Kick-off: powered partial-hand prosthesis on a bench hand

The public limb centres are tendering for a powered partial-hand prosthesis for people who have lost all five digits. They want it on a right hand form with a forearm, so that staff can demonstrate it, train patients and load-test it before a socket exists. The digits later move to the patient's own socket, where the palm is the patient's own. We plan for 100 sets a year. Aim for a works cost of 3,500 euros a set and at most 5,000 euros of tooling.

**Given by the centres**
- Hand scan: knuckle centres 26 to 28 mm apart, wrist oval 46 x 42 mm.
- Electrode sets that end in a keyed four-pole socket.
- Supply: 7.4 V nominal, lithium, carried on the forearm. Cells are charged off the unit and changed without tools.

**It must**
- close a finger through 90° in 1.5 s or less;
- hold 1 kg in a pinch between thumb and finger;
- carry 25 kg at rest, hung on the middle of a finger's first segment or on the thumb's root, with the hand form itself clamped;
- keep its grip when power fails or is switched off;
- let the thumb stand beside the palm or opposite the fingers, and take a 60 mm cylinder;
- have fingers no wider than 18 mm, leads apart, which close side by side into a fist;
- let staff change a digit with one hand tool, without unplugging or soldering, and fit any finger at any finger position;
- stand no higher than 370 mm on the bench, for the centres' cupboards;
- weigh no more than 750 g complete;
- meet IP40. Use is indoors and dry.

Processes and suppliers are open. Tell me early where a load target governs the size of a digit, because the centres will hang the 25 kg at acceptance.

# The design

**1. The hanging weight sizes the knuckle, not the grip**

A first segment 39 mm long takes the 25 kg about 25.9 mm from its knuckle: 245 N x 0.0259 m = 6.35 N m. Gripping asks far less. With rubber at friction 0.7, 1 kg needs 9.81 / (2 x 0.7) = 7 N on each pad. So the motor only has to close the grip, and something else must carry the weight. Closing 90° in 1.5 s asks for 60°/s.

**2. The motor goes inside the finger**

Motors in the palm with tendons would give slimmer fingers. They lose because the palm will be the patient's own. A 10 mm gearmotor fits a housing 13 mm wide, with side walls of (13 - 10.1) / 2 = 1.45 mm.

- Index, middle and thumb take a 41.9 mm unit in a 39 mm housing.
- Ring and little finger have 33.5 mm housings. The long unit would stand 16 mm out of them, past the middle joint at 12.2 mm, so they take a 34.3 mm unit of half the power.

**3. A worm holds the grip without power**

A back-drivable gear pair with a brake is the alternative. Even at 25:1 it would pass 6.35 / 25 = 0.25 N m to a gearhead rated for 0.15, and there is no room for the brake. A single-start worm walks round a fixed bronze sector of a 25-tooth wheel instead.

- Module 0.6 on a 7 mm worm gives a lead angle of 4.9°. It locks while flank friction stays above about 0.08.
- The ratio is 64 x 25 = 1600. At 20,000 rpm the finger turns at 75°/s.
- Hanging 25 kg puts 6.35 / 0.0075 = 850 N on the teeth. The bronze teeth are 0.22 mm thicker than standard and the hardened steel thread is thinner, because bronze is the weaker.
- That thrust goes through a bronze bush into the gearhead's threaded nose and the housing. At its narrowest, the bush's rim on the nose, it bears 850 N / 9.9 mm² = 86 MPa. The 2 mm motor shaft is spared it.

| | Long digit | Short finger |
|---|---|---|
| Gearhead output at current limit | 0.13 N m | 0.094 N m |
| Knuckle, x 25 at 32% efficiency | 1.04 N m | 0.75 N m |
| Estimated pad force, open | 8 N | 6.5 N |
| Estimated pad force, in a pinch | 10.5 N | 9 N |

The housing's heels stop on slopes of the sector, so an opening stall stays inside the digit.

**4. The fingertip curls from the same motor**

A stiff finger would not wrap a cylinder, and the motor leaves no room for a second one. A braided tendon is anchored in the fixed sector, runs behind a roller and pulls the tip round 1.07 times as fast as the knuckle, on average. A spring straightens it. Two 1 mm spring-steel links carry the tendon's 220 N to the middle rod, so that the printed nylon tip does not have to.

**5. One screw releases a digit**

A plug at each knuckle would be cheap, but staff may not unplug anything. Motor current crosses on two gilt bronze leaves that press on rings. The sector slides into an aluminium base from behind, hooks two toes under its front wall and is held by one M2 screw. The toes have 0.08 mm of play, and all bases are alike, so any finger fits any of them.

**6. The weight must not hang on threads in the printed palm**

The base passes the weight on to M2 screws, about 420 N on each front one by estimate. Threaded inserts would pull on a few layers of the print. I run 16 mm screws through the ridge into a 2 mm stainless plate in a slot, which spreads the pull. The form's walls are printed solid, in PETG.

The thumb's anchor screws into an aluminium block with a 20 mm shank, bonded in a pillar of the form and drawn home by an M3 screw.

**7. The thumb is turned by hand**

A sixth motor of either kind would be at least 34.3 mm long, while the whole rotator is 30.8 mm from cap to boot. It would also cost another drive. A friction pivot does the job.

- Two packs of four disc springs press with 4 x 210 = 840 N.
- At friction 0.15 on radii of 5.5 and 3 mm, it slips at 0.15 x 840 x 0.0085 = 1.07 N m.
- A pinch of 10.5 N, at most 73 mm from the post, asks for 0.77 N m.
- A pin in an arc stops the rotation at 0 and 95°.

**8. Supply and leads**

Two 3.7 V, 800 mAh cells sit in side pods of a cuff, and the board sits behind. The 4.5 V motors run on 7.4 V only in bursts: current is chopped at 0.83 or 0.61 A, and a timer stops the bridges after 2.2 s. Motor current also senses the stops and the object, which saves encoders.

Fourteen cores climb from the cuff to a wrist connector: ten for motors, four for electrodes. Motor leads go on under a clamp bar to the bases. Inside a finger each lead has its own 2.5 mm duct, apart from the tendon.

The forearm stands 100 mm high to its joint. That clears the 84.5 mm cuff and keeps the height down.

**Making, at 100 sets a year**

- Hand form and forearm: filament-printed PETG.
- Fingertips, clevises, contact carriers, shroud, cuff, covers and switch shutter: powder-printed PA12. There are no injection moulds, which the tooling limit would not bear.
- Housings, bases, yoke and backing block: milled. Corners get cutter radii. The yoke's 17-4 PH is bought aged and mills slower.
- Worm, bushes, caps, post and rollers: turned. The worm is broached for its release key, hardened and polished, and the sector is turned, hobbed and milled.
- Mounting plates, links, anchor and the lamp's window: laser-cut. The anchor is also bent and hardened. Its hole for the stop pin ends 0.7 mm from the bend, which would pull it oval, so it is drilled between the two.
- Pads: moulded NBR, from small simple moulds.
- Bought: gearmotors, worm bearings, dowels, disc springs, cells, connectors, strap and screws.

**Assembly**

1. Press the bushes into the housing and bond on the contact rings. Fit the gearmotor, thrust bush, worm and cap.
2. Mesh the sector and press the knuckle rod through.
3. Pin on the clevis. Hook the spring to its insert on the bench, screw that into the fingertip, then fit the rod, spring pin and tendon pin.
4. Slide the plates into the form, bond in the backing block, screw down the bases and bond in their contacts.
5. Slide each finger on and tighten its screw.
6. Build the rotator, set its nut, fit the thumb and its shroud, and screw the whole to the backing block.
7. Clamp the leads, strap the cuff to the forearm, join the hand and insert the cells.

For service, a digit comes off by its one screw. The thumb's shroud snaps off first.

**Check against the brief**

- Closing time: to be tested. It is 90 / 75 = 1.2 s running free; the spring, the tendon and a low cell slow it.
- 1 kg pinch: to be tested. The estimated 9 N or more exceeds the 7 N needed. An open short finger, at 6.5 N, falls short of it: its current limit must rise to at least 0.61 x 7 / 6.5 = 0.66 A.
- 25 kg at rest: to be tested. A 3 mm anchor at the thumb would reach 1130 MPa against a yield of 1350, and a thumb's root of 303 steel 152 against 190. That is too little over people's feet. So the anchor is 4 mm thick, for about 1130 x 3 / 4 = 850 MPa, and the root's yoke and post are of age-hardened 17-4 PH, which yields above 700. The laminate bushes at a knuckle bear about 90 MPa. That, and 370 MPa at the root of a sector tooth that takes it all, must still be set against the materials' strength. Hung across the thumb's rotation, the weight turns it to its stop, since the clutch slips at 1.07 N m. So the load-test sheet has staff turn the thumb on to that stop before they load it. At 27 mm from the post, the weight can put 245 x 0.027 / 0.006 = 1100 N on the stop pin, 1.75 mm above the anchor. That would bend a 2 mm pin with 2450 MPa, so the pin is 3 mm thick: 1100 x 1.75 / 2.65 = 730 MPa, against about 1350. The sheet also asks for a slack sling from the clamp, to catch the weight if it slides off or the pin breaks. There is no overload clutch. A half-closed fingertip bears only about 6 kg. Forearm and cuff are only a stand.
- Grip without power: to be tested with worn-in grease and vibration. The locked grip also stays shut after switching off. A person's hand caught in it must come free without power: the worm's rear end, which lies open at the back of a bent finger, takes a 2 mm hex key that winds the finger open in at most 90 x 25 / 360 = 6.25 turns. The thumb's worm ends under the shroud, which snaps off first. The key comes with each set. How easily the gearhead turns back with it is to be tried.
- Thumb positions: met, 0 to 95°. 60 mm cylinder: to be tested; the estimated opening is 70 mm.
- Finger width: met, 16 mm of the 18 at the base. Fist: to be tested on the first set.
- Digit change: met, one screw and one key. The current limit belongs to the position, so a short finger at the index or middle seat can draw 7.4 V / 10 ohms = 0.74 A instead of 0.61. It never reaches the 0.83 A that switches it off there, and stalls until the timer ends. The limit must be made to follow the finger fitted.
- Height: met, 329 mm of 370.
- Hand scan: met. The wrist is 46 x 42 mm, and the knuckle centres stand 25.7, 27.9 and 26.1 mm apart, which is 26 to 28 in the whole millimetres given.
- Mass: 640 g estimated with the form solid, to be weighed. A solid forearm and the leads may add some 30 g.
- Supply, cell change and electrode plug: met. Two 3.7 V cells in series give 7.4 V, each pulls out by hand with about 15 N, and the keyed plug has four poles.
- IP40: missed. In the cuff's back cover, a 1 mm wire would pass an open 2.5 mm lamp hole and a 9 x 4 mm switch slot, so a clear window is bonded behind the hole and a shutter on the switch lever covers the slot. The open knuckle forks are still doubtful. Where the wire enters, they need rubber skirts within the 18 mm, which pull off by hand before a digit is changed. How a skirt is held, and how it follows the finger through 90°, has to be worked out.
- Cost: not costed. Quotes are needed before release: for the parts against 3,500 euros a set, and for pad moulds, hob and broach against 5,000 euros of tooling. Printing, the hand-set thumb and the missing encoders serve it.

The skirts are not in the model that follows. I hold back its release until they are made.

design.py (build123d, millimetres) builds the pieces and their assembly, and ends with product, the parts list, where each made piece names the folder of its shop programs. Its other words: bodies: what moves as one, the first standing still; joins: how the copies of a body hold; joints: a tree, each at 0 in the pose drawn; stops: copies that meet at the end of a range; couples: gears, screws, belts and cables; springs: their two ends; cables: drawn only; order: each copy with the way it comes from, and how far; show: about six seconds of the product at work; yearly: how many are made in a year; spec: the ratings, loads, sizes and flows of such a product; drives: what moves each axis; tools: tool points with their payload. Part 1 of 4:

FILE: design.py
import math

from build123d import *


# A digit's frame: origin on the knuckle axis, x along it, y to the back of the hand, z out along the digit.
FINGERS = ("index", "middle", "ring", "little")
DIGITS = (*FINGERS, "thumb")
SEATS = {  # knuckle axis, lean to the thumb, tilt to the palm, and the roll at which the four tips close side by side into a fist
    "index": ((32.4, -8, 245.6), 20.3, 11.5, -10),
    "middle": ((8.1, -5, 253.4), 0, 14, -6.3),
    "ring": ((-19.4, -6, 249), -26.8, 17, -3),
    "little": ((-38.5, -9, 231.5), -45, 17.5, 2),
}
OPEN, THUMB_FLEX = 12, 34.5  # a finger on its open stop, and the thumb as it stands, from the base's normal
KNUCKLE_RANGE, KNUCKLE_SPEED, THUMB_RANGE, ROTATION_RANGE, TIP_RATIO = 90, 75, (OPEN - THUMB_FLEX, 45), 95, 1.07

# Worm drive, 25:1; lead angle 4.9 degrees
MODULE, TEETH, SHIFT, PRESSURE, WORM_PITCH_D = 0.6, 25, 0.5, 20, 7
TOOTH_EXTRA, WORM_GAP = 0.22, 0.7  # the bronze teeth are thicker than standard and the hardened thread thinner, with 0.08 of backlash
LEAD = math.pi * MODULE
LEAD_ANGLE = math.degrees(math.atan(MODULE / WORM_PITCH_D))
PITCH_R = MODULE * TEETH / 2
WHEEL_R, ROOT_R = PITCH_R + MODULE * (1 + SHIFT), PITCH_R - MODULE * (1.25 - SHIFT)
CENTRES = PITCH_R + SHIFT * MODULE + WORM_PITCH_D / 2
WORM_D, WORM_ROOT_D = WORM_PITCH_D + 2 * MODULE, WORM_PITCH_D - 2.5 * MODULE
WORM_HALF, WORM_EDGE, JOURNAL_D, JOURNAL_END, JOURNAL_TOP = 2.35, 0.5, 3.995, -6.5, 3.3  # g5 journals slide, so bronze faces take all thrust
WHEEL_W, HUB_W, DRUM_R = 3.8, 4.9, 4.2  # 25 kg at mid housing: 850 N, and 370 MPa at a root 1.5 thick if one tooth of the hard-drawn bar takes it all
RIM_R, RIM_EDGE, THROAT_R, HOB_R = 8.55, 0.3, WORM_PITCH_D / 2 - MODULE, 4  # the throated teeth bear on lines: 430 MPa at rated torque, 590 at stall
ANCHOR_D, ANCHOR_MOUTH, ANCHOR_HOLE = 1.2, 2, (4.9, -2)
WEB_W, WEB_POCKET, WEB_AT = 2.5, 2.1, ((-2.9, 4.5), (-5.5, 3))
ROD_D, ROD_L, PRESS = 3, 10, 0.02  # the wheel is reamed this much under its hardened rod

# Gearmotor with an M8 x 0.75 nose and a flatted 2 mm shaft
MOTOR_D, MOTOR_FACE, MOTOR_LONG, MOTOR_SHORT = 10, 7.6, 41.9, 34.3
NOSE_D, NOSE_PITCH, NOSE_L, PILOT_D, PILOT_L, COLLAR_D, COLLAR_L = 8, 0.75, 3, 5, 4, 3, 5.2
SHAFT_D, SHAFT_L, SHAFT_FLAT, FLAT_L, SHAFT_BORE = 2, 10.25, 1.8, 4.1, 2.03
KEY_X, KEY_Z, KEY_RELIEF = SHAFT_FLAT - SHAFT_BORE / 2 + 0.03, (-3, 1), 2.4  # a close sliding fit with 3 degrees of play; the key ends short of any shaft's shoulder
COLLAR_RELIEF = (COLLAR_D + 0.2, MOTOR_FACE - COLLAR_L - 0.2)
RELEASE_KEY = 2.05  # the socket in the worm's rear end, for a 2 mm hex key that winds a finger open without power
TAG_X, TAG_H = 2.2, 1.2
THRUST_D, THRUST_BORE, THRUST_T, THRUST_CUP = 6.4, 4.02, 1, 1.2  # centred by the gearhead's pilot, it bears on the nose and spares the shaft
CAP_D, CAP_PITCH, CAP_THREAD_L, CAP_TAP_L, CAP_BOSS_D, CAP_TOP, CAP_SLOT = 9, 0.5, 2, 3, 6, -2.42, (1, 0.7)  # screwed home, then back 50 degrees for 0.07 of end play
BEARING_BORE, BEARING_D, BEARING_W = 4, 7, 2  # size 674 with two shields; it and the journal end 0.1 under the floor of the cap's slot, so a straight driver fills the slot

# Knuckle base
BASE_W, BASE_FRONT, BASE_BACK, BASE_BOTTOM, BASE_TOP, BASE_WALL = 16, -6.5, 13.5, -7.5, -2.3, 1.2
FLOOR, FOOT_Y, FOOT_Z, KEEL_W, FOOT_PLAY, CHEEK_TOP, CHEEK_RISE = -5.9, -3.4, -6.5, 2.4, 0.03, -1.2, (7, 9)
# The wheel's wings stand on the floor and hook under the front wall with their toes: 20 N across a pad put 190 N on a toe and none on the screw
WING_X, WING_TOP, WING_R, TOE_X, TOE_Y = 4.8, -3.7, 7, 2.5, -4.8
TOE_WINDOW = ((TOE_X - 0.1, 5.8), (-5.6, -2.3))
TOE_PLAY = 0.08  # any digit's toes slide under any anodised base's roofs, which are milled from the other side than its floor
RETAIN_Z, RETAIN_SEAT, RETAIN_HEAD, RETAIN_DEPTH = -4.9, 4, 2, 5.6
SUNK_HEADS = {2: (3.8, 1.2), 1.6: (3, 1)}  # diameter and height by ISO 14581 and ISO 7046
M2_CLEAR, M2_SINK, HEAD_UNDER = 2.2, 4.6, 0.1  # the ISO 14581 cone is 4.4 across, so the heads lie under the floor on which the wheel slides
MOUNT_HOLES = [(x, y) for y in (0.6, 10.5) for x in (-3.3, 3.3)]  # the heads lie clear of the contacts
PEG_HOLES, PEG_D = ((4.2, -4.1), (9, -4.1)), 2
NOTCH_X, NOTCH_W, NOTCH_H, NOTCH_L = 5.5, 2.4, 2.4, 5.2
INSIDE = BASE_W / 2 - BASE_WALL

# Motor housing
HOUSING_W, PALM, PALM_R, LONG, SHORT = 13, 2.2, 2.5, 39, 33.5
BACK = CENTRES + HOUSING_W / 2
TAIL_R, TAIL_PALM, TAIL_END = 5.2, 6, -7.3
HEEL_SLOPE, HEEL_DROP = 30, 1  # the open stop: the lugs' heels lie on the wheel's wings and the tail clears the base, so a stall stays inside the digit
TAIL_STEP = MOTOR_FACE - 2  # a floor 2 thick joins the motor's tube to the tail
LUG_R, LUG_X, RELIEF_TOP, RELIEF_R = 3.2, 4.5, 12.8, 2.1
HOOD_L, HOOD_TOP, HOOD_R, GUARD_STOP_L = 8, 11.4, 3, 5  # the flat of the hood or guard is the closed stop
SLOT_W, SLOT_R, SLOT_TOP, SLOT_FLOOR, SLOT_CORNER = HUB_W + 0.1, 8.75, 10, 5.3, 1.55
MOTOR_BORE, WORM_BORE, WORM_BORE_TOP = 10.1, 8.5, 4.4
CHANNEL_D, CHANNEL_Y, GROMMET_D, GROMMET_L, GROMMET_X = 4.9, 5.5, 1.5, 3.2, 1.5
DUCT_D, DUCT_AT, DUCT_END = 2.5, (4.3, 7.3), 13  # each of a finger's motor leads has a duct of its own, walled off from the tendon's channel
OUTLET_Z, OUTLET_TURN, OUTLET_L, OUTLET_FREE = 14.5, 28, 6, 1  # a slot in each side takes the lead and its grommet from the duct to the lug
TONGUE_X, TONGUE_Y, TONGUE_H, TONGUE_R = (2.5, 4.9), (3.3, 6), 5.8, 1
GUARD_Y, GUARD_TOP, SLEEVE_WALL, SLEEVE_PLAY, GEARBOX_LOCK_Z, GEARBOX_LOCK_TURN, THUMB_LOCK_L = -2.4, 15, 1, 0.06, 9.3, 45, 2
THUMB_COLLAR = SLEEVE_PLAY + SLEEVE_WALL  # under the sleeve, the thumb's housing is flush with it
THUMB_LEAD_HOLE, GUARD_GROOVE, GUARD_GROOVE_W, GUARD_GROOVE_DEPTH = (4.9, 13.4), ((2.6, 7.6), (3.2, 14)), 1, 0.4

# Sliding contacts at the knuckle
BUSH_D, BUSH_BORE, FLANGE_D, FLANGE_T, STRIP = 4.2, 3.08, 6.2, 0.5, 0.2
BUSH_SHORT = 0.1  # a bush ends inside its lug, so the slot alone sets the hub's side play
RING_TAG, RING_TAG_W, RING_TURN = 5.6, 1.2, -23
LEAF_W, LEAF_Z, LEAF_END, LEAF_ROOT, LEAF_RAMP, LEAF_TIP, LEAF_ANGLE, LEAF_R = 1.4, -2.9, 11.4, 5.5, 4.6, 2.4, 7, 1
LEAF_PLATE, STAKES, STAKE_D, STAKE_HEAD = (5.1, 4), (7.3, 10.3), 0.9, (1.5, 0.25)  # two staked pegs place and hold the leaf's root
LEAF_RISE = LEAF_RAMP * math.sin(math.radians(LEAF_ANGLE)) + (2 * LEAF_R + STRIP) * (1 - math.cos(math.radians(LEAF_ANGLE)))
RING_X = LUG_X + FLANGE_T
CARRIER_X, EAR_R, EAR_TOP = RING_X + 2 * STRIP + LEAF_RISE, 2.6, 1.8
LEAD_D, SOLDER_WINDOW = 0.8, ((5.5, 7.8), -3.8)  # the lead is soldered to the leaf's outer face and potted under the carrier, 0.8 outside the tail's sweep

# Middle joint; heights from the housing's end
PIP_Y, PIP_Z, PIP_D, PIP_BORE, PIP_BOSS, PIN_D = 7.5, 12.2, 2, 2.05, 3.2, 1
CLEVIS_TOP, CLEVIS_X, CLEVIS_STEP, CLEVIS_SHELF, CLEVIS_GAP, CLEVIS_BORE_TOP = 17.1, 5.9, 4.8, 6.6, 3.2, 10.7
ROLLER_AT, ROLLER_D, ROLLER_BORE, ROLLER_L, LOCK_Z, LOCK_L = (4.4, 4.6), 2.5, 1.05, 4.5, 1.7, 4
LEAD_WAY_R, LEAD_WAY_W, LEAD_WAY_H, TENDON_WAY = 5.65, 2.8, 0.9, (5.35, 9)  # the leads go behind the motor and round it to the ducts, where their way ends
PRINT_PLAY, FORMING_PILOT = 0.2, 1.3  # M1.6 screws form their own threads
UNDRILLED = 0.01  # pin holes and pilots in nylon print tight; drilled or reamed in a jig, they close again by this much
# Inside its hooks the return spring is 15.8 long open and 22.3 closed. At 0.156 N/mm and 0.3 N of initial tension it pulls 0.7 to 1.7 N: 900 MPa in the hooks.
SPRING_PIN, SPRING_D, SPRING_WIRE, SPRING_COILS, SPRING_FREE = (10.1, 15.7), 2.8, 0.3, 29, 13.4

# Fingertip, about the middle joint. Rows: z, middle y, depth, width, palm radius, back radius, tilt
FORK_W, SPRING_PIN_WAY = 15, 1.5  # the spring's pin goes in last, through the far cheek
TIP_FORK = tuple((z, 2, 15.2, FORK_W, 2.5, 5, 0) for z in (-5.5, -1, 3.5))
TIP_LONG = ((8.6, 1.1, 14.2, 12.5, 3.4, 5, 4), (12.6, -0.4, 13.2, 10.8, 4, 4.6, 9), (17.6, -2.5, 12.8, 10.2, 4.4, 4.4, 17), (23, -5.7, 11.8, 10.7, 4.8, 4.8, 28))
TIP_SHORT = ((8.3, 1.1, 14.2, 12.6, 3.4, 5, 4), (11.5, 0, 13.6, 11.1, 4, 4.6, 9), (15, -1.5, 13.2, 10.5, 4.4, 4.5, 17), (18.8, -3.8, 11.8, 10.7, 4.8, 4.8, 28))
PAD_ROWS = ((0, 0, 11.2, 10.3, 4.6, 4.6, 0), (5.8, -1.7, 10.6, 10.1, 4.6, 4.6, 16), (11.8, -5.2, 10.4, 10, 4.7, 4.7, 48))
PAD_EDGE, CHEEK_R, TENDON_PIN, TENDON_PIN_D, TENDON_D = 1.2, 5, (-3.5, 3.1), 1.2, 0.45
BONE_W, BONE_Y, BONE_H, BOND = 4.6, -1.1, 6.5, 0.1  # the rubber pad is bonded on this
CHAMBER_TILT, CHAMBER_W, CHAMBER_Y, CHAMBER_END, CHAMBER_TAPER, CHAMBER_NOSE = 12, 5.5, (-1.6, 7), 16, 13, 1.55
INSERT_START, INSERT_W, INSERT_BACK, INSERT_PIN, CHAMBER_PLAY = 8.6, 3.2, 2.2, (4.6, 17.6), 0.15
LINK_SHEET, LINK_BOSS, LINK_EYE, LINK_WAIST = 1, 1.45, 1.6, (1.6, 4)  # two steel links carry the tendon's 220 N to the middle rod and close round it
TIP_SCREWS, TIP_SCREW_X, TIP_SCREW_L = ((0.5, 10.4), (0.5, 14)), 4.8, 8

# Thumb tip and root shroud
THUMB_ROWS = ((0, 9.9, 18.2, 15.5, 3.6, 7.4, 0), (6.5, 9.7, 17.8, 15.2, 3.8, 7.2, 0), (11.5, 8.8, 17, 14.4, 4.2, 6.6, 4),
              (16.5, 6.6, 14.6, 13, 4.2, 5.2, 10), (21.6, 3, 10.6, 11, 3.6, 3.8, 24))
THUMB_EDGE, THUMB_LOCK_Z, THUMB_LOCK_TURN, THUMB_LOCK_SEAT, THUMB_INSERT_L = 1.2, 9.2, 15, 6.7, 1.5
THUMB_WINDOW, THUMB_FACET = ((1.7, 4.6), 3, 5.6), (38, 6.6, 9)  # its ends, width and floor; the facets' turn, distance from the motor and slope
TAG_ROOM, THUMB_PAD_AT, THUMB_PAD_LEAN, THUMB_KEY = (6, 2.4), (2.2, 11), 12, (4, (4, 9), 1.2)
SHROUD_R, SHROUD_WALL, SHROUD_X, SHROUD_LIP, SHROUD_BOTTOM, SHROUD_EDGE = 19.8, 1.4, 10.2, 27, -5.4, 4.5
SHROUD_PLAY, STUD_W, STUD_GRIP, STUD_IN, STUD_OUT = 0.15, 1, (0.55, 0.35), 30, 55  # each cheek spreads with 2.5 N: 5 N on and 15 N off

# Thumb rotator: origin under the anchor's ring, z up the post, the thumb on +x, the palm on +y
ROTATOR = ((42.62, -33.51, 192.61), -14, -24, -2)
SHEET, BACKING_T, RING_D, PLATE_Y, BEND_R = 4, 1, 17, 11, 4.5  # 25 kg at the root of the opposed thumb: a peak of about 850 MPa beside the bend, which yields at 1350
PLATE_AT, PLATE_W, PLATE_H, PLATE_R, PLATE_PITCH, NECK_TOP, NECK_R, NECK_RAMP, ARM_X = (-15.7, 11.7), 12, 16, 2, 5, 17.4, 3, 1, (-5, 6.2)
PLATE_EDGE, BEND_TOP = PLATE_AT[0] + PLATE_W / 2, SHEET + BEND_R
THROAT_X, THROAT_W = (PLATE_EDGE + ARM_X[0]) / 2, ARM_X[0] - PLATE_EDGE  # the slot between plate and arm ends in a full round
PLATE_HOLES = [(PLATE_AT[0] + i * PLATE_PITCH / 2, PLATE_AT[1] + j * PLATE_PITCH) for j in (1, 0, -1) for i in (-1, 1)]
FRICTION_D, FRICTION_BORE, FRICTION_T, YOKE_R, YOKE_TOP, YOKE_X, YOKE_H, THUMB_Z = 13, 5.2, 0.8, 6.5, 9.4, (3.8, 7.5), 19, 17.7
YOKE_BOTTOM, YOKE_TAP_X, YOKE_RECESS = SHEET + FRICTION_T, 3.5, (9, 0.2)  # the yoke bears on the washer's rim only
SLEEVE_D, SLEEVE_BORE, SLEEVE_FLANGE = 6.4, 5.04, (9, 1.2)  # outside the bore's lead-in, 22 mm2 of the flange bear the clutch's 840 N with 38 MPa
SLEEVE_FLAT = YOKE_X[0] - 0.1  # the flange's flat lies along the yoke's upright
POST_D, POST_JOURNAL, POST_FLATS, POST_TOP, POST_NIPPLE, POST_END, POST_THREAD, POST_PITCH = 7, 5, 4.1, 16, (5, 4), -5.4, 4, 0.5
POST_FLATS_TOP, POST_RELIEF = SHEET + 0.4, (3.3, -0.6, 0.4)
# Two packs of four nested discs, face to face, press with 840 N over 0.3 of travel. At friction 0.15 on radii of 5.5 and 3 the thumb slips at 1.07 N m.
BOOT_TOP, DISC_D, DISC_BORE, DISC_T, DISC_FITTED, DISC_PACK = 24.5, 8, 4.2, 0.4, 0.45, 4
NUT_D, NUT_T, NUT_KEY_R, NUT_KEY_D = 8.2, 2, 3.05, 1  # a round nut, which the lock screw holds at any setting
COVER_H, COVER_EDGE, COVER_SCREW_X, COVER_SCREW_L, COVER_HOLE, COVER_POCKET = 6.3, 0.6, 6, 8, (1.8, 3.6), (8.4, 5.6)  # sunk for ISO 7046 M1.6
STOP_R, STOP_ANGLE, STOP_D, STOP_HOLE, STOP_L, STOP_Z, STOP_DEPTH = 6, 135, 3, 3.05, 8, -1.3, 2.4  # hardening moves the hole, so the pin is set in retaining compound

# Hand form. Rows: z, little-finger side, thumb side, palm depth at heel, hollow and thumb mound, back, fullness
ARM_W2, ARM_D2, SEAM, ARM_WALL, SOCKET_WALL, SPIGOT_H = 23, 21, 100, 2.4, 3.4, 14
FORM_ROWS = (
    *[(z, -ARM_W2, ARM_W2, *[ARM_D2] * 4, 2) for z in (SEAM, 103, 108, 115, 123)],
    (133, -23.3, 22.9, 21, 21, 21, 21, 2), (143, -23.8, 23.4, 21, 20.8, 21, 20.8, 2), (153, -25.4, 27.4, 22, 20.4, 22, 20, 2.1),
    (163, -26.8, 36, 23, 19.5, 25, 19, 2.15), (174, -29.7, 45, 22.5, 16.5, 27.5, 18, 2.15), (185, -32, 44.8, 20.5, 13, 24, 16.5, 2.2),
    (196, -33.3, 38.5, 18.5, 11, 18.5, 15.5, 2.4), (207, -34, 35.5, 17, 10.5, 13.5, 14.5, 2.7), (217, -35.6, 34.2, 17.5, 11, 13, 14, 3.1),
    (226, -31.5, 34, 17, 12, 14.5, 13.5, 3.3),
    (233, -23.5, 32.5, 14.5, 12, 14.5, 13, 3.3), (239, -16, 27, 12.5, 11.3, 13, 12, 3.2), (243.4, -7, 18, 9, 9, 9, 9, 3))
ROOM_ROWS = ((116, -19.6, 19.6, -17.6, 17.6), (142, -20, 19.6, -17.4, 17.4), (160, -23, 28, -16.5, 16), (176, -26.5, 38, -12.5, 14.5),
             (192, -29, 33, -7, 12.5), (208, -27, 27, -5, 10.5), (226, -8, 14, 1.5, 3))
SEAT_W, SEAT_WAIST, SEAT_DEPTH, SEAT_CLEAR, INSERT_L = 16.6, 5.5, 12, 19, 4
# Each finger's base is bolted through its ridge to a steel plate in a slot. 25 kg at mid housing pull a front screw with 420 N, and the plate bears with 14 MPa.
MOUNT_W, MOUNT_Y, MOUNT_T, MOUNT_WALL, BASE_SCREW_L, BASE_SCREW_WAY = 10.6, (-2.6, 12.6), 2, 1.4, 16, 2.4
MOUNT_Z = BASE_BOTTOM - SEAT_DEPTH - MOUNT_T
# The shank of the thumb's backing plate is bonded in a pillar from palm to back, and drawn home by a screw. The thumb's 10 N m bear on it with 18 MPa at most.
SHANK_STEP, SHANK_L, SHANK_EDGE, PILLAR_WALL, PLATE_SCREW_L, PLATE_TAP_L = 1, 20, 0.5, 6, 8, 6
DRAW_SEAT, DRAW_SCREW_L, DRAW_TAP_L, TAP_RUN_OUT, M3_CLEAR, M3_SEAT = 27, 16, 10, 1.5, 3.4, 6.2
VALLEYS, VALLEY = ((-0.2, 234), (0.42, 232), (-0.68, 227)), (2, 0.13, 8)  # hollows between the knuckles: share of the half width, z; depth, half width, half length
CLAMP_AT, CLAMP, CLAMP_SCREW_X, CLAMP_GAP, LEAD_PITCH = (2, 17, 194), (25, 6, 2.4), 9.5, (12, 0.6), 1.1  # a bar pinches the ten motor leads
ARM_SCREWS, ARM_SCREW_Y, ARM_BOSS_Y = ((-6, 107), (6, 107)), 19.2, 16
WRIST_AT, WRIST_PLUG = (-2, 22, 146), (18, 4.5, 8)
SPARE_Y, INLINE, INLINE_AT, SPARE_PLUG, SPARE_PLUG_AT, TIE_AT = 18, (5.6, 4, 11.5), ((32.1, 125), 10), (5.1, 3, 9.5), ((42.6, 152.5), 17), (37.8, 142.6)

# Cuff, about its own middle
CUFF_X, CUFF_H, CUFF_WALL, LINK_T, LINK_R = 2.2, 82.5, 1.8, 2.6, 16
POD_X, POD_Y, POD_W, POD_R = (29.8, 41.2), 4, 42, 5
POD_SCREWS = [(POD_Y + i * 17.2, z) for i in (-1, 1) for z in (14, 60)]
SIDE_COVER_T, COVER_SEAT, POD_SEAMS = (2.8, 4.6), 1.4, (35.2, 37.6)
BOX_W, BOX_H, BOX_BACK, BOX_COVER_T = 50, 84.5, 39.5, 3.5  # 12.1 over the board: a mated cell plug takes 8.1, and the bend of its lead 3.5
BOX_SCREWS = [(i * 20.5, z) for i in (-1, 1) for z in (4.6, BOX_H - 4.6)]
RAIL_X, RAIL_D, STRAP_T, STRAP_W, STRAP_Z, STRAP_BOW, STRAP_SQUEEZE, FLAP_X, HEM_X = 31.8, 4.6, 1.5, 38, 23, 2.5, 0.3, 20, -24
RAIL_Y = STRAP_BOW + STRAP_SQUEEZE - ARM_D2 - STRAP_T - RAIL_D / 2
KEEPER_X, KEEPER_W, KEEPER_WALL = -7, 21, 1.4
CELL, CELL_X, CELL_Z, CONTACT_H, MOUTH, MOUTH_DEPTH = (8, 26, 46), 35.9, 29, 5, (8.6, 32.2), 14.5
BOARD_W, BOARD_H, BOARD_T, BOARD_CORNER, BOARD_HOLE, BOARD_Y, BOARD_Z = 44, 62, 1.6, 2, 2.4, 27.5, 40
BOARD_HOLES = [(i * 18.5, j * 27.5) for i in (-1, 1) for j in (-1, 1)]
MOTOR_PLUG, SIGNAL_PLUG, CELL_PLUGS, SWITCH_AT, LAMP_AT = (5.8, 27.2), (-10, 27.2), ((17.5, -13.5), (-17.5, -13.5)), (0, -25), (-11, -25)
CELL_PITCH, PLUG_PITCH = 2.5, 1.25
CELL_HEADER, MOTOR_HEADER, SIGNAL_HEADER = (7.5, 3.8, 6, 8.1), (14.25, 3.7, 4.7, 5.7), (6.75, 3.7, 4.7, 5.7)  # JST EH and Molex PicoBlade: length, width, height, mated height
SWITCH_BODY, SWITCH_LEVER, SWITCH_TRAVEL, SWITCH_PINS, SWITCH_HOLE = (12.7, 6.9, 8), (4, 3, 8), 4, (-4.7, 0, 4.7), 1.6
SHUTTER, LAMP_WINDOW = (13.8, 8, 0.8), (3.5, 8, 0.8)  # they keep a 1 mm wire out of the switch's slot, at both ends of its travel, and out of the lamp's hole
SHUTTER_Z = BOX_BACK + BOX_COVER_T - CUFF_WALL - BOARD_Y - BOARD_T - SHUTTER[2] - 0.3  # over the board, 0.3 under the cover
# A catch is 13.5 long: its barb strains it by 0.8%, and it has 1.35 of room beside the cell. About 15 N pull a cell out, 70 times its weight.
CATCH_X, CATCH_T, CATCH_ROOT, BARB, BARB_OUT = (-3.9, 2.2), 1.6, 1.4, 0.6, 55
KEY_RIB = (1.7, 2.7)  # keeps a reversed cell from going in
TRUNK_AT, TRUNK_GROMMET, TRUNK_SLOT, TRUNK_BUNDLE = (34, 60), (4, 6, 9, 1.5), 5.4, 3.7  # the grommet's bore, hole, flange and panel
CELL_LEAD_Z, CELL_LEAD_WAY = CELL_Z - CONTACT_H / 2, (2.4, 1.1)  # every lead lies in a notch that a cover shuts, so that no plug passes a hole
PILOT_HOLE, TAPPING_L, LEAD_IN = 1.7, 6.5, 0.3

ON_Z = (Align.CENTER, Align.CENTER, Align.MIN)


def polar(r, angle):
    return r * math.cos(math.radians(angle)), r * math.sin(math.radians(angle))


def swung(y, z, angle):
    """A point of the side view, turned to the palm about the origin."""
    c, s = polar(1, angle)
    return y * c - z * s, y * s + z * c


def place(at, lean, tilt, roll):
    return Pos(*at) * Rot(Y=lean) * Rot(X=tilt) * Rot(Z=roll)


def d_section(width, front, back, front_r, back_r):
    """A digit's section: a flat palm side with small corners and a round back."""
    with BuildSketch() as section:
        with Locations((0, (front + back) / 2)):
            Rectangle(width, back - front)
        fillet(section.vertices().group_by(Axis.Y)[0], front_r)
        fillet(section.vertices().group_by(Axis.Y)[-1], back_r)
    return section.sketch


def row_place(row):
    return Pos(0, row[1], row[0]) * Rot(X=row[6])


def row_sections(rows):
    return [row_place(row) * d_section(row[3], -row[2] / 2, row[2] / 2, row[4], row[5]) for row in rows]


def round_back(radius, front, front_r=0):
    """The section round the motor's axis: a half circle behind, square in front."""
    with BuildSketch() as section:
        with BuildLine():
            Polyline((-radius, CENTRES), (-radius, front), (radius, front), (radius, CENTRES))
            ThreePointArc((radius, CENTRES), (0, CENTRES + radius), (-radius, CENTRES))
        make_face()
        if front_r:
            fillet(section.vertices().group_by(Axis.Y)[0], front_r)
    return section.sketch


def housing_section(grow=0):
    return round_back(HOUSING_W / 2 + grow, PALM - grow, PALM_R + grow)


def circles(plane, d, *centres):
    with BuildSketch(plane) as sketch:
        with Locations(*(centres or [(0, 0)])):
            Circle(d / 2)
    return sketch.sketch


def patch(plane, u, v, radius=0):
    """A rectangle from u[0] to u[1] and from v[0] to v[1]."""
    with BuildSketch(plane) as sketch:
        with Locations((sum(u) / 2, sum(v) / 2)):
            Rectangle(abs(u[1] - u[0]), abs(v[1] - v[0]))
        if radius:
            fillet(sketch.vertices(), radius)
    return sketch.sketch


def outline(plane, points):
    with BuildSketch(plane) as sketch:
        with BuildLine():
            Polyline(*points, close=True)
        make_face()
    return sketch.sketch


def at_z(z):
    return Plane.XY.offset(z)


def at_y(y):
    """Looks to the palm side: x and z are its axes, and it extrudes to -y."""
    return Plane.XZ.offset(-y)


def at_x(x):
    return Plane.YZ.offset(x)


def turned(points):
    """A round piece from its half section of (radius, z)."""
    with BuildPart() as piece:
        revolve(outline(Plane.XZ, points), Axis.Z)
    return piece.part


def lead_in(d):
    """What a chamfer takes off the mouth of a bore that opens to +z."""
    return turned([(0, 0), (d / 2 + LEAD_IN, 0), (d / 2 - 0.2, -LEAD_IN - 0.2), (0, -LEAD_IN - 0.2)])


# ---------------------------------------------------------------- knuckle

def base_channel():
    with BuildSketch() as channel:
        add(patch(Plane.XY, (-INSIDE, INSIDE), (FOOT_Y, BASE_BACK + 5), 1.1))  # round corners
    return channel.sketch


def base_groove():
    half = KEEL_W / 2 + FOOT_PLAY
    with BuildSketch() as groove:
        add(patch(Plane.XY, (-half, half), (FOOT_Y, BASE_BACK + 5)))
        add(patch(Plane.XY, (-3.2, 3.2), (FOOT_Y, FOOT_Y + 2.3), 1.1))  # relief for the keel's square corners
    return groove.sketch


def base_windows():
    """Milled from below; the wheel's toes slide under their roofs."""
    with BuildSketch() as windows:
        add(patch(Plane.XY, *TOE_WINDOW, 1.1))
        mirror(about=Plane.YZ)
    return windows.sketch


def base_side():
    return [(BASE_FRONT, BASE_BOTTOM), (BASE_BACK, BASE_BOTTOM), (BASE_BACK, CHEEK_TOP), (CHEEK_RISE[1], CHEEK_TOP),
            (CHEEK_RISE[0], BASE_TOP), (BASE_FRONT, BASE_TOP)]


def base_notch():
    return patch(Plane.XY, (NOTCH_X - NOTCH_W / 2, NOTCH_X + NOTCH_W / 2), (BASE_FRONT - 3, BASE_FRONT + NOTCH_L), 1.1)


def make_knuckle_base():
    with BuildPart() as base:
        extrude(outline(Plane.YZ, base_side()), BASE_W / 2, both=True)
        extrude(Pos(0, 0, FLOOR) * base_channel(), 8, dir=(0, 0, 1), mode=Mode.SUBTRACT)
        extrude(Pos(0, 0, FOOT_Z) * base_groove(), 1, dir=(0, 0, 1), mode=Mode.SUBTRACT)
        extrude(Pos(0, 0, BASE_BOTTOM) * base_notch(), NOTCH_H, dir=(0, 0, 1), mode=Mode.SUBTRACT)
        extrude(Pos(0, 0, BASE_BOTTOM) * base_windows(), WING_TOP + TOE_PLAY - BASE_BOTTOM, dir=(0, 0, 1), mode=Mode.SUBTRACT)
        extrude(circles(at_y(BASE_FRONT), RETAIN_SEAT, (0, RETAIN_Z)), -RETAIN_HEAD, mode=Mode.SUBTRACT)
        extrude(circles(at_y(BASE_FRONT), M2_CLEAR, (0, RETAIN_Z)), BASE_FRONT - FOOT_Y, mode=Mode.SUBTRACT)
        extrude(circles(Plane.YZ, PEG_D, *PEG_HOLES), BASE_W, both=True, mode=Mode.SUBTRACT)
        with Locations(*[(x, y, FLOOR) for x, y in MOUNT_HOLES]):
            CounterSinkHole(M2_CLEAR / 2, M2_SINK / 2, 3, 90)
    return base.part


def throat_shift(x):
    """The profile shift at which the plunged hob cuts, x beside the wheel's middle."""
    return SHIFT + (HOB_R - math.sqrt(HOB_R ** 2 - x ** 2)) / MODULE


def tooth_gap(x):
    """The involute gap on +y, as the plane x cuts it."""
    shift, pressure = throat_shift(x), math.radians(PRESSURE)
    base_r, root = PITCH_R * math.cos(pressure), ROOT_R + (shift - SHIFT) * MODULE
    wide = MODULE * (math.pi / 2 - 2 * shift * math.tan(pressure)) - TOOTH_EXTRA
    twist = math.degrees(x * math.tan(math.radians(LEAD_ANGLE)) / PITCH_R)

    def half(r):
        angle = math.acos(min(base_r / r, 1))
        return math.degrees(wide / (2 * PITCH_R) - math.tan(pressure) + pressure + math.tan(angle) - angle)

    radii = (root, (root + RIM_R) / 2, RIM_R + 0.2)
    with BuildSketch(at_x(x)) as gap:
        with BuildLine():
            flanks = [ThreePointArc(*[polar(r, twist + s * half(r)) for r in radii]) for s in (-1, 1)]
            for end in (0, 1):
                Line(flanks[0] @ end, flanks[1] @ end)
        make_face()
    return gap.sketch


def wheel_rim():
    """The blank's rim as (radius, x), from the throat's edge to the side; its chamfer spares the tendon."""
    throat = math.sqrt(THROAT_R ** 2 - (THROAT_R + WHEEL_R - RIM_R) ** 2)
    return [(RIM_R, throat), (RIM_R, WHEEL_W / 2 - RIM_EDGE), (RIM_R - RIM_EDGE, WHEEL_W / 2)]


def wheel_hub():
    """The tendon's drum and the wing, seen along the knuckle axis."""
    with BuildSketch() as hub:
        Circle(DRUM_R)
        add(patch(Plane.XY, (-10, 10), (-10, WING_TOP)))
        fillet(hub.vertices().filter_by(lambda v: abs(v.X) < DRUM_R), 1.05)
    return hub.sketch


def wing_slope():
    """What is milled off the back of each wing, for the housing's heel."""
    return Rot(Z=-HEEL_SLOPE) * patch(Plane.XY, (0, 30), (-HEEL_DROP, 10))


def web_pocket():
    """Thins the wheel's palm side between the drum and the rim."""
    with BuildSketch() as pocket:
        SlotArc(Edge.make_line(*WEB_AT), WEB_POCKET)
    return pocket.sketch


def make_wheel_sector():
    half = wheel_rim() + [(WING_R, WHEEL_W / 2), (WING_R, WING_X), (0, WING_X)]
    with BuildPart() as gap:
        loft([tooth_gap(k * (WHEEL_W / 4 + 0.02)) for k in range(-2, 3)])
    with BuildSketch() as round_hub:
        Circle(RIM_R)
        add(wheel_hub(), mode=Mode.SUBTRACT)
    with BuildPart() as wheel:
        with BuildSketch():
            with BuildLine():
                Polyline(*[(x, r) for r, x in half], *[(-x, r) for r, x in half[::-1]])
                ThreePointArc((-half[0][1], RIM_R), (0, WHEEL_R), (half[0][1], RIM_R))
            make_face()
        revolve(axis=Axis.X)
        extrude(patch(Plane.YZ, (TOE_Y, 10), (FOOT_Z, 10)), 2 * WING_X, both=True, mode=Mode.INTERSECT)
        for k in range(-5, 10):
            add(Rot(X=k * 360 / TEETH) * gap.part, mode=Mode.SUBTRACT)
        for s in (-1, 1):
            beside = (s, 0, 0)
            extrude(patch(at_x(s * HUB_W / 2), (-10, 10), (WING_TOP, 10)), WING_X, dir=beside, mode=Mode.SUBTRACT)
            extrude(at_x(s * HUB_W / 2) * wing_slope(), WING_X, dir=beside, mode=Mode.SUBTRACT)
            extrude(at_x(s * WHEEL_W / 2) * round_hub.sketch, WING_X, dir=beside, mode=Mode.SUBTRACT)
            extrude(patch(at_x(s * KEEL_W / 2), (-10, 10), (-10, FLOOR)), WING_X, dir=beside, mode=Mode.SUBTRACT)
            extrude(at_x(s * WEB_W / 2) * web_pocket(), 2, dir=beside, mode=Mode.SUBTRACT)
            add(Pos(s * WHEEL_W / 2, *ANCHOR_HOLE) * Rot(Y=s * 90) * turned([(0, 0), (ANCHOR_MOUTH / 2, 0), (0, -0.3 * ANCHOR_MOUTH)]), mode=Mode.SUBTRACT)
        extrude(patch(at_y(FOOT_Y), (-TOE_X, TOE_X), (-10, 10)), 5, mode=Mode.SUBTRACT)
        extrude(circles(Plane.YZ, ROD_D - PRESS), 3, both=True, mode=Mode.SUBTRACT)
        extrude(circles(Plane.YZ, ANCHOR_D, ANCHOR_HOLE), 3, both=True, mode=Mode.SUBTRACT)
        extrude(circles(at_y(FOOT_Y), 2, (0, RETAIN_Z)), -RETAIN_DEPTH, mode=Mode.SUBTRACT)
        extrude(circles(at_y(FOOT_Y), 1.6, (0, RETAIN_Z)), -RETAIN_DEPTH - 0.8, mode=Mode.SUBTRACT)
    return wheel.part


def lug_profile(length, guard=False):
    """The housing seen along the knuckle axis: a hood over the wheel, or the thumb's higher guard. Closed, its flat lies on the base's front wall."""
    top, far = length + TONGUE_H + 1, BACK + 1
    closed, stop = THUMB_FLEX + THUMB_RANGE[1] if guard else OPEN + KNUCKLE_RANGE, BASE_TOP + 0.01
    start, shoulder = (swung(-y, stop, -closed) for y in (math.sqrt(LUG_R ** 2 - stop ** 2), GUARD_STOP_L if guard else HOOD_L))
    end = (PALM, GUARD_TOP if guard else HOOD_TOP)
    slope, drop = OPEN + HEEL_SLOPE, HEEL_DROP - 0.01
    heel = swung(math.sqrt(LUG_R ** 2 - drop ** 2), -drop, -slope)
    heel_end = (heel[0] + (heel[1] - TAIL_END) / math.tan(math.radians(slope)), TAIL_END)
    with BuildSketch() as profile:
        with BuildLine():
            Line(start, shoulder)
            rise = Line(shoulder, (GUARD_Y, GUARD_TOP - PALM + GUARD_Y) if guard else end)
            if guard:
                TangentArc(rise @ 1, end, tangent=rise % 1)
            Polyline(end, (PALM, top), (far, top), (far, TAIL_END), heel_end, heel)
            ThreePointArc(heel, polar(LUG_R, 200), start)
        make_face()
        for corner, radius in ((heel, RELIEF_R), (start, RELIEF_R), (shoulder, HOOD_R), (end, RELIEF_R)):
            fillet(profile.vertices().sort_by_distance(corner)[0], radius)
    return profile.sketch


def housing_relief(guard=False):
    """What is milled off each side, down to the lug."""
    with BuildSketch() as relief:
        add(patch(Plane.XY, (-9, TAIL_PALM), (-12, GUARD_TOP if guard else RELIEF_TOP), RELIEF_R))
    return relief.sketch


def tongues(grow=0):
    with BuildSketch() as pair:
        for s in (-1, 1):
            add(patch(Plane.XY, (s * (TONGUE_X[0] - grow), s * (TONGUE_X[1] + grow)), (TONGUE_Y[0] - grow, TONGUE_Y[1] + grow), TONGUE_R + grow))
    return pair.sketch


def housing_root():
    """The section of the tail and the lugs, before their sides are milled."""
    return round_back(TAIL_R, -LUG_R - 0.3)


DUCTS = [(s * DUCT_AT[0], DUCT_AT[1]) for s in (-1, 1)]
OUTLET = Pos(0, DUCT_AT[1], OUTLET_Z) * Rot(X=180 - OUTLET_TURN)  # z down the slots, from the ducts to the lugs


def outlet_slot():
    with BuildSketch() as slot:
        SlotArc(Edge.make_line(*[tuple((OUTLET * Pos(0, 0, z)).position)[1:] for z in (0, OUTLET_L)]), GROMMET_D)
    return slot.sketch


def housing(length, guard=False):
    with BuildPart() as body:
        extrude(Pos(0, 0, TAIL_STEP) * housing_section(), length - TAIL_STEP, dir=(0, 0, 1))
        extrude(Pos(0, 0, TAIL_END) * housing_root(), TAIL_STEP - TAIL_END, dir=(0, 0, 1))
        extrude(patch(at_z(TAIL_STEP), (-LUG_X, LUG_X), (-LUG_R, TAIL_PALM)), (GUARD_TOP if guard else RELIEF_TOP) - TAIL_STEP)
        extrude(Pos(0, 0, length) * tongues(), TONGUE_H, dir=(0, 0, 1))
        extrude(Plane.YZ * lug_profile(length, guard), HOUSING_W, both=True, mode=Mode.INTERSECT)
        for s in (-1, 1):
            extrude(at_x(s * LUG_X) * housing_relief(guard), 3, dir=(s, 0, 0), mode=Mode.SUBTRACT)
        if guard:
            extrude(Pos(0, 0, TAIL_STEP) * round_back(HOUSING_W / 2 + THUMB_COLLAR, TAIL_PALM), GUARD_TOP - TAIL_STEP, dir=(0, 0, 1))
            extrude(circles(Plane.YZ, GROMMET_D, THUMB_LEAD_HOLE), HOUSING_W, both=True, mode=Mode.SUBTRACT)
        else:
            extrude(circles(at_z(DUCT_END), DUCT_D, *DUCTS), length, mode=Mode.SUBTRACT)
            for s in (-1, 1):
                extrude(at_x(s * LUG_X) * outlet_slot(), 3, dir=(s, 0, 0), mode=Mode.SUBTRACT)
        axis = (0, CENTRES)
        extrude(circles(at_z(MOTOR_FACE), MOTOR_BORE, axis), length, mode=Mode.SUBTRACT)
        extrude(circles(at_z(MOTOR_FACE), NOSE_D, axis), -5, mode=Mode.SUBTRACT)
        extrude(circles(at_z(TAIL_END), WORM_BORE, axis), WORM_BORE_TOP - TAIL_END, mode=Mode.SUBTRACT)
        extrude(circles(at_z(TAIL_END), CAP_D, axis), CAP_TAP_L, mode=Mode.SUBTRACT)
        extrude(circles(at_z(MOTOR_FACE), CHANNEL_D, (0, CHANNEL_Y)), length, mode=Mode.SUBTRACT)
        for mouth, d in ((Pos(*axis, length), MOTOR_BORE), *((Pos(s * LUG_X, 0, 0) * Rot(Y=s * 90), BUSH_D) for s in (-1, 1))):
            add(mouth * lead_in(d), mode=Mode.SUBTRACT)
        extrude(circles(Plane.YZ, 2 * SLOT_R), SLOT_W / 2, both=True, mode=Mode.SUBTRACT)
        extrude(patch(at_y(SLOT_FLOOR), (-SLOT_W / 2, SLOT_W / 2), (-12, SLOT_TOP), SLOT_CORNER), 10, mode=Mode.SUBTRACT)
        for d, centre in ((BUSH_D, (0, 0)), (PIN_D + 0.05, (ROLLER_AT[0], length + ROLLER_AT[1]))):
            extrude(circles(Plane.YZ, d, centre), HOUSING_W, both=True, mode=Mode.SUBTRACT)
    return body.part


def make_long_housing():
    return housing(LONG)


def make_short_housing():
    return housing(SHORT)


GEARBOX_LOCK = Pos(0, CENTRES, GEARBOX_LOCK_Z) * Rot(Z=GEARBOX_LOCK_TURN) * Rot(Y=90)  # z out of the thumb's back


def make_thumb_housing():
    with BuildSketch() as groove:
        SlotArc(Edge.make_line(*GUARD_GROOVE), GUARD_GROOVE_W)
    with BuildPart() as body:
        add(housing(LONG, guard=True))
        extrude(GEARBOX_LOCK * circles(Plane.XY, 1.6), HOUSING_W, mode=Mode.SUBTRACT)
        for s in (-1, 1):
            extrude(at_x(s * LUG_X) * groove.sketch, GUARD_GROOVE_DEPTH, dir=(-s, 0, 0), mode=Mode.SUBTRACT)
    return body.part


def gearmotor(length):
    with BuildPart() as motor:
        add(turned([(0, length), (MOTOR_D / 2 - 0.3, length), (MOTOR_D / 2, length - 0.3), (MOTOR_D / 2, 0), (NOSE_D / 2, 0), (NOSE_D / 2, -NOSE_L),
                    (PILOT_D / 2, -NOSE_L), (PILOT_D / 2, -PILOT_L), (COLLAR_D / 2 + 0.02, -PILOT_L), (COLLAR_D / 2 + 0.02, 0), (0, 0)]))
        with Locations((-TAG_X, 0, length), (TAG_X, 0, length)):
            Box(0.3, 1, TAG_H, align=ON_Z)
    return motor.part


def make_motor_shaft():
    with BuildPart() as shaft:
        add(turned([(0, -0.05), (COLLAR_D / 2, -0.05), (COLLAR_D / 2, -COLLAR_L), (SHAFT_D / 2, -COLLAR_L), (SHAFT_D / 2, -SHAFT_L), (0, -SHAFT_L)]))
        extrude(patch(at_z(-SHAFT_L), (SHAFT_FLAT - SHAFT_D / 2, 2), (-2, 2)), FLAT_L, mode=Mode.SUBTRACT)
    return shaft.part


def make_worm():
    tip, root, flank = WORM_D / 2, WORM_ROOT_D / 2, math.tan(math.radians(PRESSURE))
    mouth = WORM_GAP / 2 + (tip + 0.2 - root) * flank
    with BuildPart() as groove:
        sweep(outline(Plane.XZ, [(root, -WORM_GAP / 2), (tip + 0.2, -mouth), (tip + 0.2, mouth), (root, WORM_GAP / 2)]),
              Edge.make_helix(LEAD, LEAD, WORM_PITCH_D / 2), is_frenet=True)
    with BuildPart() as worm:
        add(turned([(0, JOURNAL_TOP), (JOURNAL_D / 2, JOURNAL_TOP), (JOURNAL_D / 2, WORM_HALF), (tip - WORM_EDGE, WORM_HALF), (tip, WORM_HALF - WORM_EDGE),
                    (tip, WORM_EDGE - WORM_HALF), (tip - WORM_EDGE, -WORM_HALF), (JOURNAL_D / 2, -WORM_HALF), (JOURNAL_D / 2, JOURNAL_END + 0.3),
                    (JOURNAL_D / 2 - 0.3, JOURNAL_END), (0, JOURNAL_END)]), rotation=(0, 0, 90))
        for k in range(-2, 2):
            add(Pos(0, 0, k * LEAD) * groove.part, mode=Mode.SUBTRACT)
        with BuildSketch():
            Circle(SHAFT_BORE / 2)
            add(patch(Plane.XY, (KEY_X, 2), (-2, 2)), mode=Mode.SUBTRACT)
        extrude(amount=8, both=True, mode=Mode.SUBTRACT)
        extrude(circles(at_z(KEY_Z[1]), KEY_RELIEF), 8, mode=Mode.SUBTRACT)
        with BuildSketch(at_z(KEY_Z[0])):
            RegularPolygon(RELEASE_KEY / 2, 6, major_radius=False)
        extrude(amount=-8, mode=Mode.SUBTRACT)
        extrude(circles(at_z(COLLAR_RELIEF[1]), COLLAR_RELIEF[0]), 2, mode=Mode.SUBTRACT)
    return worm.part


def thrust_bush_inside():
    """From the cup's mouth to its floor; z = 0 on the floor, which stands clear of the pilot."""
    r = PILOT_D / 2 + 0.01
    return [(r + 0.15, THRUST_CUP), (r, THRUST_CUP - 0.15), (r, 0), (THRUST_BORE / 2, 0)]


def make_thrust_bush():
    r = THRUST_D / 2
    return turned(thrust_bush_inside() + [(THRUST_BORE / 2, -THRUST_T), (r - LEAD_IN, -THRUST_T), (r, LEAD_IN - THRUST_T), (r, THRUST_CUP)])


def cap_outside():
    """From the thrust face to the tail; the cone clears the wheel."""
    return [(CAP_BOSS_D / 2, CAP_TOP), (CAP_BOSS_D / 2, -2.75), (4.15, -4.8), (4.15, TAIL_END + CAP_THREAD_L + 0.3), (CAP_D / 2, TAIL_END + CAP_THREAD_L - 0.1),
            (CAP_D / 2, TAIL_END + 0.3), (CAP_D / 2 - 0.3, TAIL_END)]


def cap_inside():
    r, seat = BEARING_D / 2 - 0.004, JOURNAL_END + BEARING_W  # an N7 seat
    return [(r + 0.2, TAIL_END), (r, TAIL_END + 0.3), (r, seat), (3, seat), (3, seat + 0.2), (2.1, seat + 0.2), (2.1, CAP_TOP)]


def make_worm_cap():
    with BuildPart() as cap:
        revolve(outline(Plane.XZ, cap_outside() + cap_inside()), Axis.Z)
        extrude(patch(at_z(TAIL_END), (-CAP_D, CAP_D), (-CAP_SLOT[0] / 2, CAP_SLOT[0] / 2)), CAP_SLOT[1], mode=Mode.SUBTRACT)
    return cap.part


def tube(inside, outside, length):
    with BuildPart() as ring:
        Cylinder(outside / 2, length, align=ON_Z)
        Hole(inside / 2)
    return ring.part


def bearing_ring(seat, play):
    """One ring of the worm's bearing, from its seat to the line of the balls, which lock the two rings together."""
    r, middle = (BEARING_BORE + BEARING_D) / 4 + play, BEARING_W / 2
    return turned([(seat / 2, 0), (r - 0.2, 0), (r - 0.2, middle - 0.4), (r + 0.2, middle), (r - 0.2, middle + 0.4), (r - 0.2, BEARING_W), (seat / 2, BEARING_W)])

def bush_outside():
    """From the ring's spigot to the end that leads into the lug; z = 0 under the flange. Pressing it in closes the bore to 3.04."""
    end, r = SLOT_W / 2 + BUSH_SHORT - LUG_X, BUSH_D / 2
    return [(r, FLANGE_T + STRIP), (r, FLANGE_T), (FLANGE_D / 2, FLANGE_T), (FLANGE_D / 2, 0), (r + 0.025, 0), (r + 0.025, end + 0.3), (r - 0.1, end)]


def make_pivot_bush():
    side = bush_outside()
    return turned(side + [(BUSH_BORE / 2, side[-1][1]), (BUSH_BORE / 2, side[0][1])])


def contact_ring_outline():
    with BuildSketch() as ring:
        Circle(FLANGE_D / 2)
        add(patch(Plane.XY, (-RING_TAG_W / 2, RING_TAG_W / 2), (0, RING_TAG), 0.3))
        Circle(BUSH_D / 2 + 0.05, mode=Mode.SUBTRACT)
    return ring.sketch


def make_contact_ring():
    with BuildPart() as ring:
        extrude(contact_ring_outline(), STRIP, dir=(0, 0, 1))
    return ring.part


def leaf_plate():
    """The leaf's root, from its rear end."""
    with BuildSketch() as plate:
        add(patch(Plane.XY, (0, LEAF_PLATE[0]), (-LEAF_PLATE[1] / 2, LEAF_PLATE[1] / 2), 0.4))
        add(patch(Plane.XY, (LEAF_PLATE[0], LEAF_ROOT), (-LEAF_W / 2, LEAF_W / 2)))
        add(circles(Plane.XY, STAKE_D + 0.1, *[(LEAF_END - y, 0) for y in STAKES]), mode=Mode.SUBTRACT)
    return plate.sketch


def make_contact_leaf():
    with BuildPart() as leaf:
        with BuildSketch(Plane.XZ):
            with BuildLine():
                for z in (0, STRIP):
                    up = JernArc((LEAF_ROOT, z), (1, 0), LEAF_R + STRIP - z, LEAF_ANGLE)
                    ramp = PolarLine(up @ 1, LEAF_RAMP, LEAF_ANGLE)
                    down = JernArc(ramp @ 1, ramp % 1, LEAF_R + z, -LEAF_ANGLE)
                    tip = PolarLine(down @ 1, LEAF_TIP, 0)
                Line((LEAF_ROOT, 0), (LEAF_ROOT, STRIP))
                Line(tip @ 1, tip @ 1 - Vector(0, STRIP))
            make_face()
        extrude(amount=LEAF_W / 2, both=True)
        extrude(leaf_plate(), STRIP, dir=(0, 0, 1))
    return leaf.part


def carrier(side, staked=True):
    """As printed, its two pegs are plain; their ends are melted down into heads over the leaf."""
    bottom, pegs, (head_d, head_h) = FLOOR + LEAD_D + 0.05, [(y, LEAF_Z) for y in STAKES], STAKE_HEAD
    with BuildPart() as ear:
        with BuildSketch(at_x(side * CARRIER_X)):
            add(patch(Plane.XY, (-EAR_R + 0.4, LEAF_END + 0.3), (bottom, LEAF_Z + LEAF_PLATE[1] / 2 + 0.2), 0.4))
            add(patch(Plane.XY, (-EAR_R + 0.4, EAR_R), (bottom, EAR_TOP), 1.4))
            add(patch(Plane.XY, SOLDER_WINDOW[0], (FLOOR, SOLDER_WINDOW[1]), 0.4), mode=Mode.SUBTRACT)
        extrude(amount=side * (INSIDE - CARRIER_X))
        extrude(circles(at_x(side * INSIDE), PEG_D - PRINT_PLAY, *PEG_HOLES), side * 0.6)
        extrude(circles(at_x(side * CARRIER_X), STAKE_D, *pegs), -side * STRIP)
        extrude(circles(at_x(side * (CARRIER_X - STRIP)), head_d if staked else STAKE_D, *pegs), -side * head_h * (1 if staked else (head_d / STAKE_D) ** 2))
    return ear.part


def make_right_carrier():
    return carrier(1)


def make_left_carrier():
    return carrier(-1)


# ---------------------------------------------------------------- middle joint and fingertip

CLEVIS_HOLES = ((PIP_BORE, (PIP_Y, PIP_Z)), (PIN_D, ROLLER_AT), (PIN_D, SPRING_PIN))
FORK_HOLES = ((PIP_D, (0, 0)), (TENDON_PIN_D, TENDON_PIN))
LINK_HOLES = ((PIP_BORE, (0, 0)), (TENDON_PIN_D, TENDON_PIN), (PIN_D, swung(*INSERT_PIN, CHAMBER_TILT)))


def make_clevis():
    with BuildPart() as clevis:
        extrude(housing_section(), CLEVIS_TOP, dir=(0, 0, 1))
        shoulder = Vector(PIP_Y, PIP_Z) + Vector(*polar(PIP_BOSS, 125))
        with BuildSketch(Plane.YZ):
            Polygon((0, 0), (20, 0), (20, CLEVIS_TOP), (PIP_Y + 2, CLEVIS_TOP), shoulder, (CENTRES - MOTOR_D / 2, PIP_Z), (CENTRES - MOTOR_D / 2, CLEVIS_SHELF),
                    (0, CLEVIS_SHELF), align=None)
            with Locations((PIP_Y, PIP_Z)):
                Circle(PIP_BOSS)
        extrude(amount=HOUSING_W, both=True, mode=Mode.INTERSECT)
        for s in (-1, 1):
            extrude(patch(at_z(CLEVIS_STEP), (s * CLEVIS_X, s * 8), (0, 20)), 15, mode=Mode.SUBTRACT)
        extrude(circles(Plane.XY, MOTOR_D + PRINT_PLAY, (0, CENTRES)), CLEVIS_BORE_TOP, mode=Mode.SUBTRACT)
        with BuildSketch():
            add(circles(Plane.XY, 2 * LEAD_WAY_R, (0, CENTRES)))
            add(patch(Plane.XY, (-HOUSING_W, HOUSING_W), (0, DUCT_AT[1])), mode=Mode.SUBTRACT)
            add(circles(Plane.XY, MOTOR_D + PRINT_PLAY + 2 * LEAD_IN, (0, CENTRES)))
        extrude(amount=LEAD_WAY_H, mode=Mode.SUBTRACT)
        add(Pos(0, CENTRES, LEAD_WAY_H) * Rot(X=180) * lead_in(MOTOR_D + PRINT_PLAY), mode=Mode.SUBTRACT)
        extrude(patch(Plane.XY, (-LEAD_WAY_W / 2, LEAD_WAY_W / 2), (CENTRES, CENTRES + LEAD_WAY_R - 0.05), 0.5), CLEVIS_BORE_TOP + LEAD_WAY_H, mode=Mode.SUBTRACT)
        extrude(patch(at_z(TONGUE_H), (-CLEVIS_GAP, CLEVIS_GAP), (-5, CENTRES + 4.6), 2), 15, mode=Mode.SUBTRACT)
        extrude(tongues(PRINT_PLAY), TONGUE_H + 0.1, dir=(0, 0, 1), mode=Mode.SUBTRACT)
        gap = (-TONGUE_X[0] - 0.1, TONGUE_X[0] + 0.1)
        extrude(patch(at_z(ROLLER_AT[1] - ROLLER_D / 2 - PRINT_PLAY), gap, (0, 9)), 5, mode=Mode.SUBTRACT)  # the roller's recess
        extrude(patch(Plane.XY, gap, TENDON_WAY), 5, mode=Mode.SUBTRACT)
        for d, centre in CLEVIS_HOLES:
            extrude(circles(Plane.YZ, d - UNDRILLED, centre), HOUSING_W, both=True, mode=Mode.SUBTRACT)
        extrude(circles(at_y(6), FORMING_PILOT - UNDRILLED, (0, LOCK_Z)), 6, mode=Mode.SUBTRACT)
    return clevis.part


def make_roller():
    return tube(ROLLER_BORE, ROLLER_D, ROLLER_L)


def bone(grow=0):
    half = BONE_W / 2 + grow
    return patch(Plane.XY, (-half, half), (BONE_Y - half, BONE_Y + half), 1.5 + grow)


def chamber_end(play=0):
    """The far end of the tip's chamber or, with play, of a link's blade, from back to front; its nose is an arc round the spring's pin."""
    nose = [(INSERT_PIN[0] + y, INSERT_PIN[1] + z) for y, z in (polar(CHAMBER_NOSE - play, angle) for angle in (10, 80, 150))]
    return [(CHAMBER_Y[1] - play, CHAMBER_TAPER), *nose, (INSERT_BACK + play, CHAMBER_END - play), (CHAMBER_Y[0] + play, CHAMBER_END - play)]


def fingertip(rows):
    stop, fork, chamber, end = CLEVIS_TOP - PIP_Z, CLEVIS_X + 0.25, Rot(X=CHAMBER_TILT), chamber_end()
    with BuildPart() as tip:
        loft(row_sections(TIP_FORK + rows))
        with BuildSketch(Plane.YZ):
            Circle(CHEEK_R)
            Polygon(polar(CHEEK_R, 200), polar(CHEEK_R, -45), (11, stop - 0.5), (11, 40), (-20, 40), (-20, stop), (-6.4, stop - 2), align=None)
        extrude(amount=10, both=True, mode=Mode.INTERSECT)
        extrude(outline(Plane.YZ, [(-9, 7.2), (-4, 6.8), (-2.5, stop), (12, stop), (12, -8), (-9, -8)]), fork, both=True, mode=Mode.SUBTRACT)
        with BuildSketch(Plane.YZ.rotated((CHAMBER_TILT, 0, 0))):
            with BuildLine():
                Polyline(*end[3:], *[(y, 0) for y in CHAMBER_Y], *end[:2])
                ThreePointArc(*end[1:4])
            make_face()
        extrude(amount=CHAMBER_W / 2, both=True, mode=Mode.SUBTRACT)
        extrude(row_place(rows[-1]) * bone(), BONE_H)
        for d, centre in FORK_HOLES:
            extrude(circles(Plane.YZ, d - UNDRILLED, centre), 10, both=True, mode=Mode.SUBTRACT)
        extrude(circles(Plane.YZ, SPRING_PIN_WAY, (SPRING_PIN[0] - PIP_Y, SPRING_PIN[1] - PIP_Z)), -10, mode=Mode.SUBTRACT)
        seat = turned([(0, -TIP_SCREW_L - 0.9), (0.9, -TIP_SCREW_L - 0.9), (0.9, -0.9), (1.55, -0.25), (1.55, 3), (0, 3)])  # for an ISO 7046 head
        for y, z in TIP_SCREWS:
            add(chamber * Pos(TIP_SCREW_X, y, z) * Rot(Y=90) * seat, mode=Mode.SUBTRACT)
    return tip.part


def make_long_fingertip():
    return fingertip(TIP_LONG)


def make_short_fingertip():
    return fingertip(TIP_SHORT)


def make_tip_pad():
    with BuildPart() as pad:
        loft(row_sections(PAD_ROWS))
        fillet(pad.faces().filter_by(GeomType.PLANE).sort_by(Axis.Z)[-1].edges(), PAD_EDGE)
        extrude(bone(BOND), BONE_H + BOND, mode=Mode.SUBTRACT)
    return pad.part


def make_tip_insert():
    with BuildPart() as insert:
        extrude(patch(Plane.YZ, (CHAMBER_Y[0] + CHAMBER_PLAY, INSERT_BACK), (INSERT_START, CHAMBER_END - CHAMBER_PLAY), 0.5), INSERT_W / 2, both=True)
        extrude(circles(Plane.YZ, FORMING_PILOT - UNDRILLED, *TIP_SCREWS), 5, both=True, mode=Mode.SUBTRACT)
    return insert.part


def tendon_link_outline(undrilled=0):
    """About the middle rod: an eye on the rod, one for the tendon's pin, and a blade in the tip's chamber."""
    end = chamber_end(CHAMBER_PLAY)
    blade = [swung(y, z, CHAMBER_TILT) for y, z in ((end[0][0], 7), *end, (end[-1][0], 5.6))]
    pin_eye = [Vector(*TENDON_PIN) + Vector(*polar(LINK_BOSS, angle)) for angle in (120, 190, 262)]
    rod_eye = [polar(LINK_EYE, angle) for angle in (160, 260, 360)]
    with BuildSketch() as link:
        with BuildLine():
            Polyline(rod_eye[2], LINK_WAIST, *blade[:3])
            ThreePointArc(*blade[2:5])
            Polyline(*blade[4:], pin_eye[0])
            ThreePointArc(*pin_eye)
            Polyline(pin_eye[2], (-1.4, 1.5), rod_eye[0])
            ThreePointArc(*rod_eye)
        make_face()
        for d, centre in LINK_HOLES:
            add(circles(Plane.XY, d - undrilled, centre), mode=Mode.SUBTRACT)
        add(circles(Plane.XY, 1.7, *[swung(*at, CHAMBER_TILT) for at in TIP_SCREWS]), mode=Mode.SUBTRACT)
    return link.sketch


def make_tendon_link():
    with BuildPart() as link:
        extrude(tendon_link_outline(), LINK_SHEET, dir=(0, 0, 1))
    return link.part
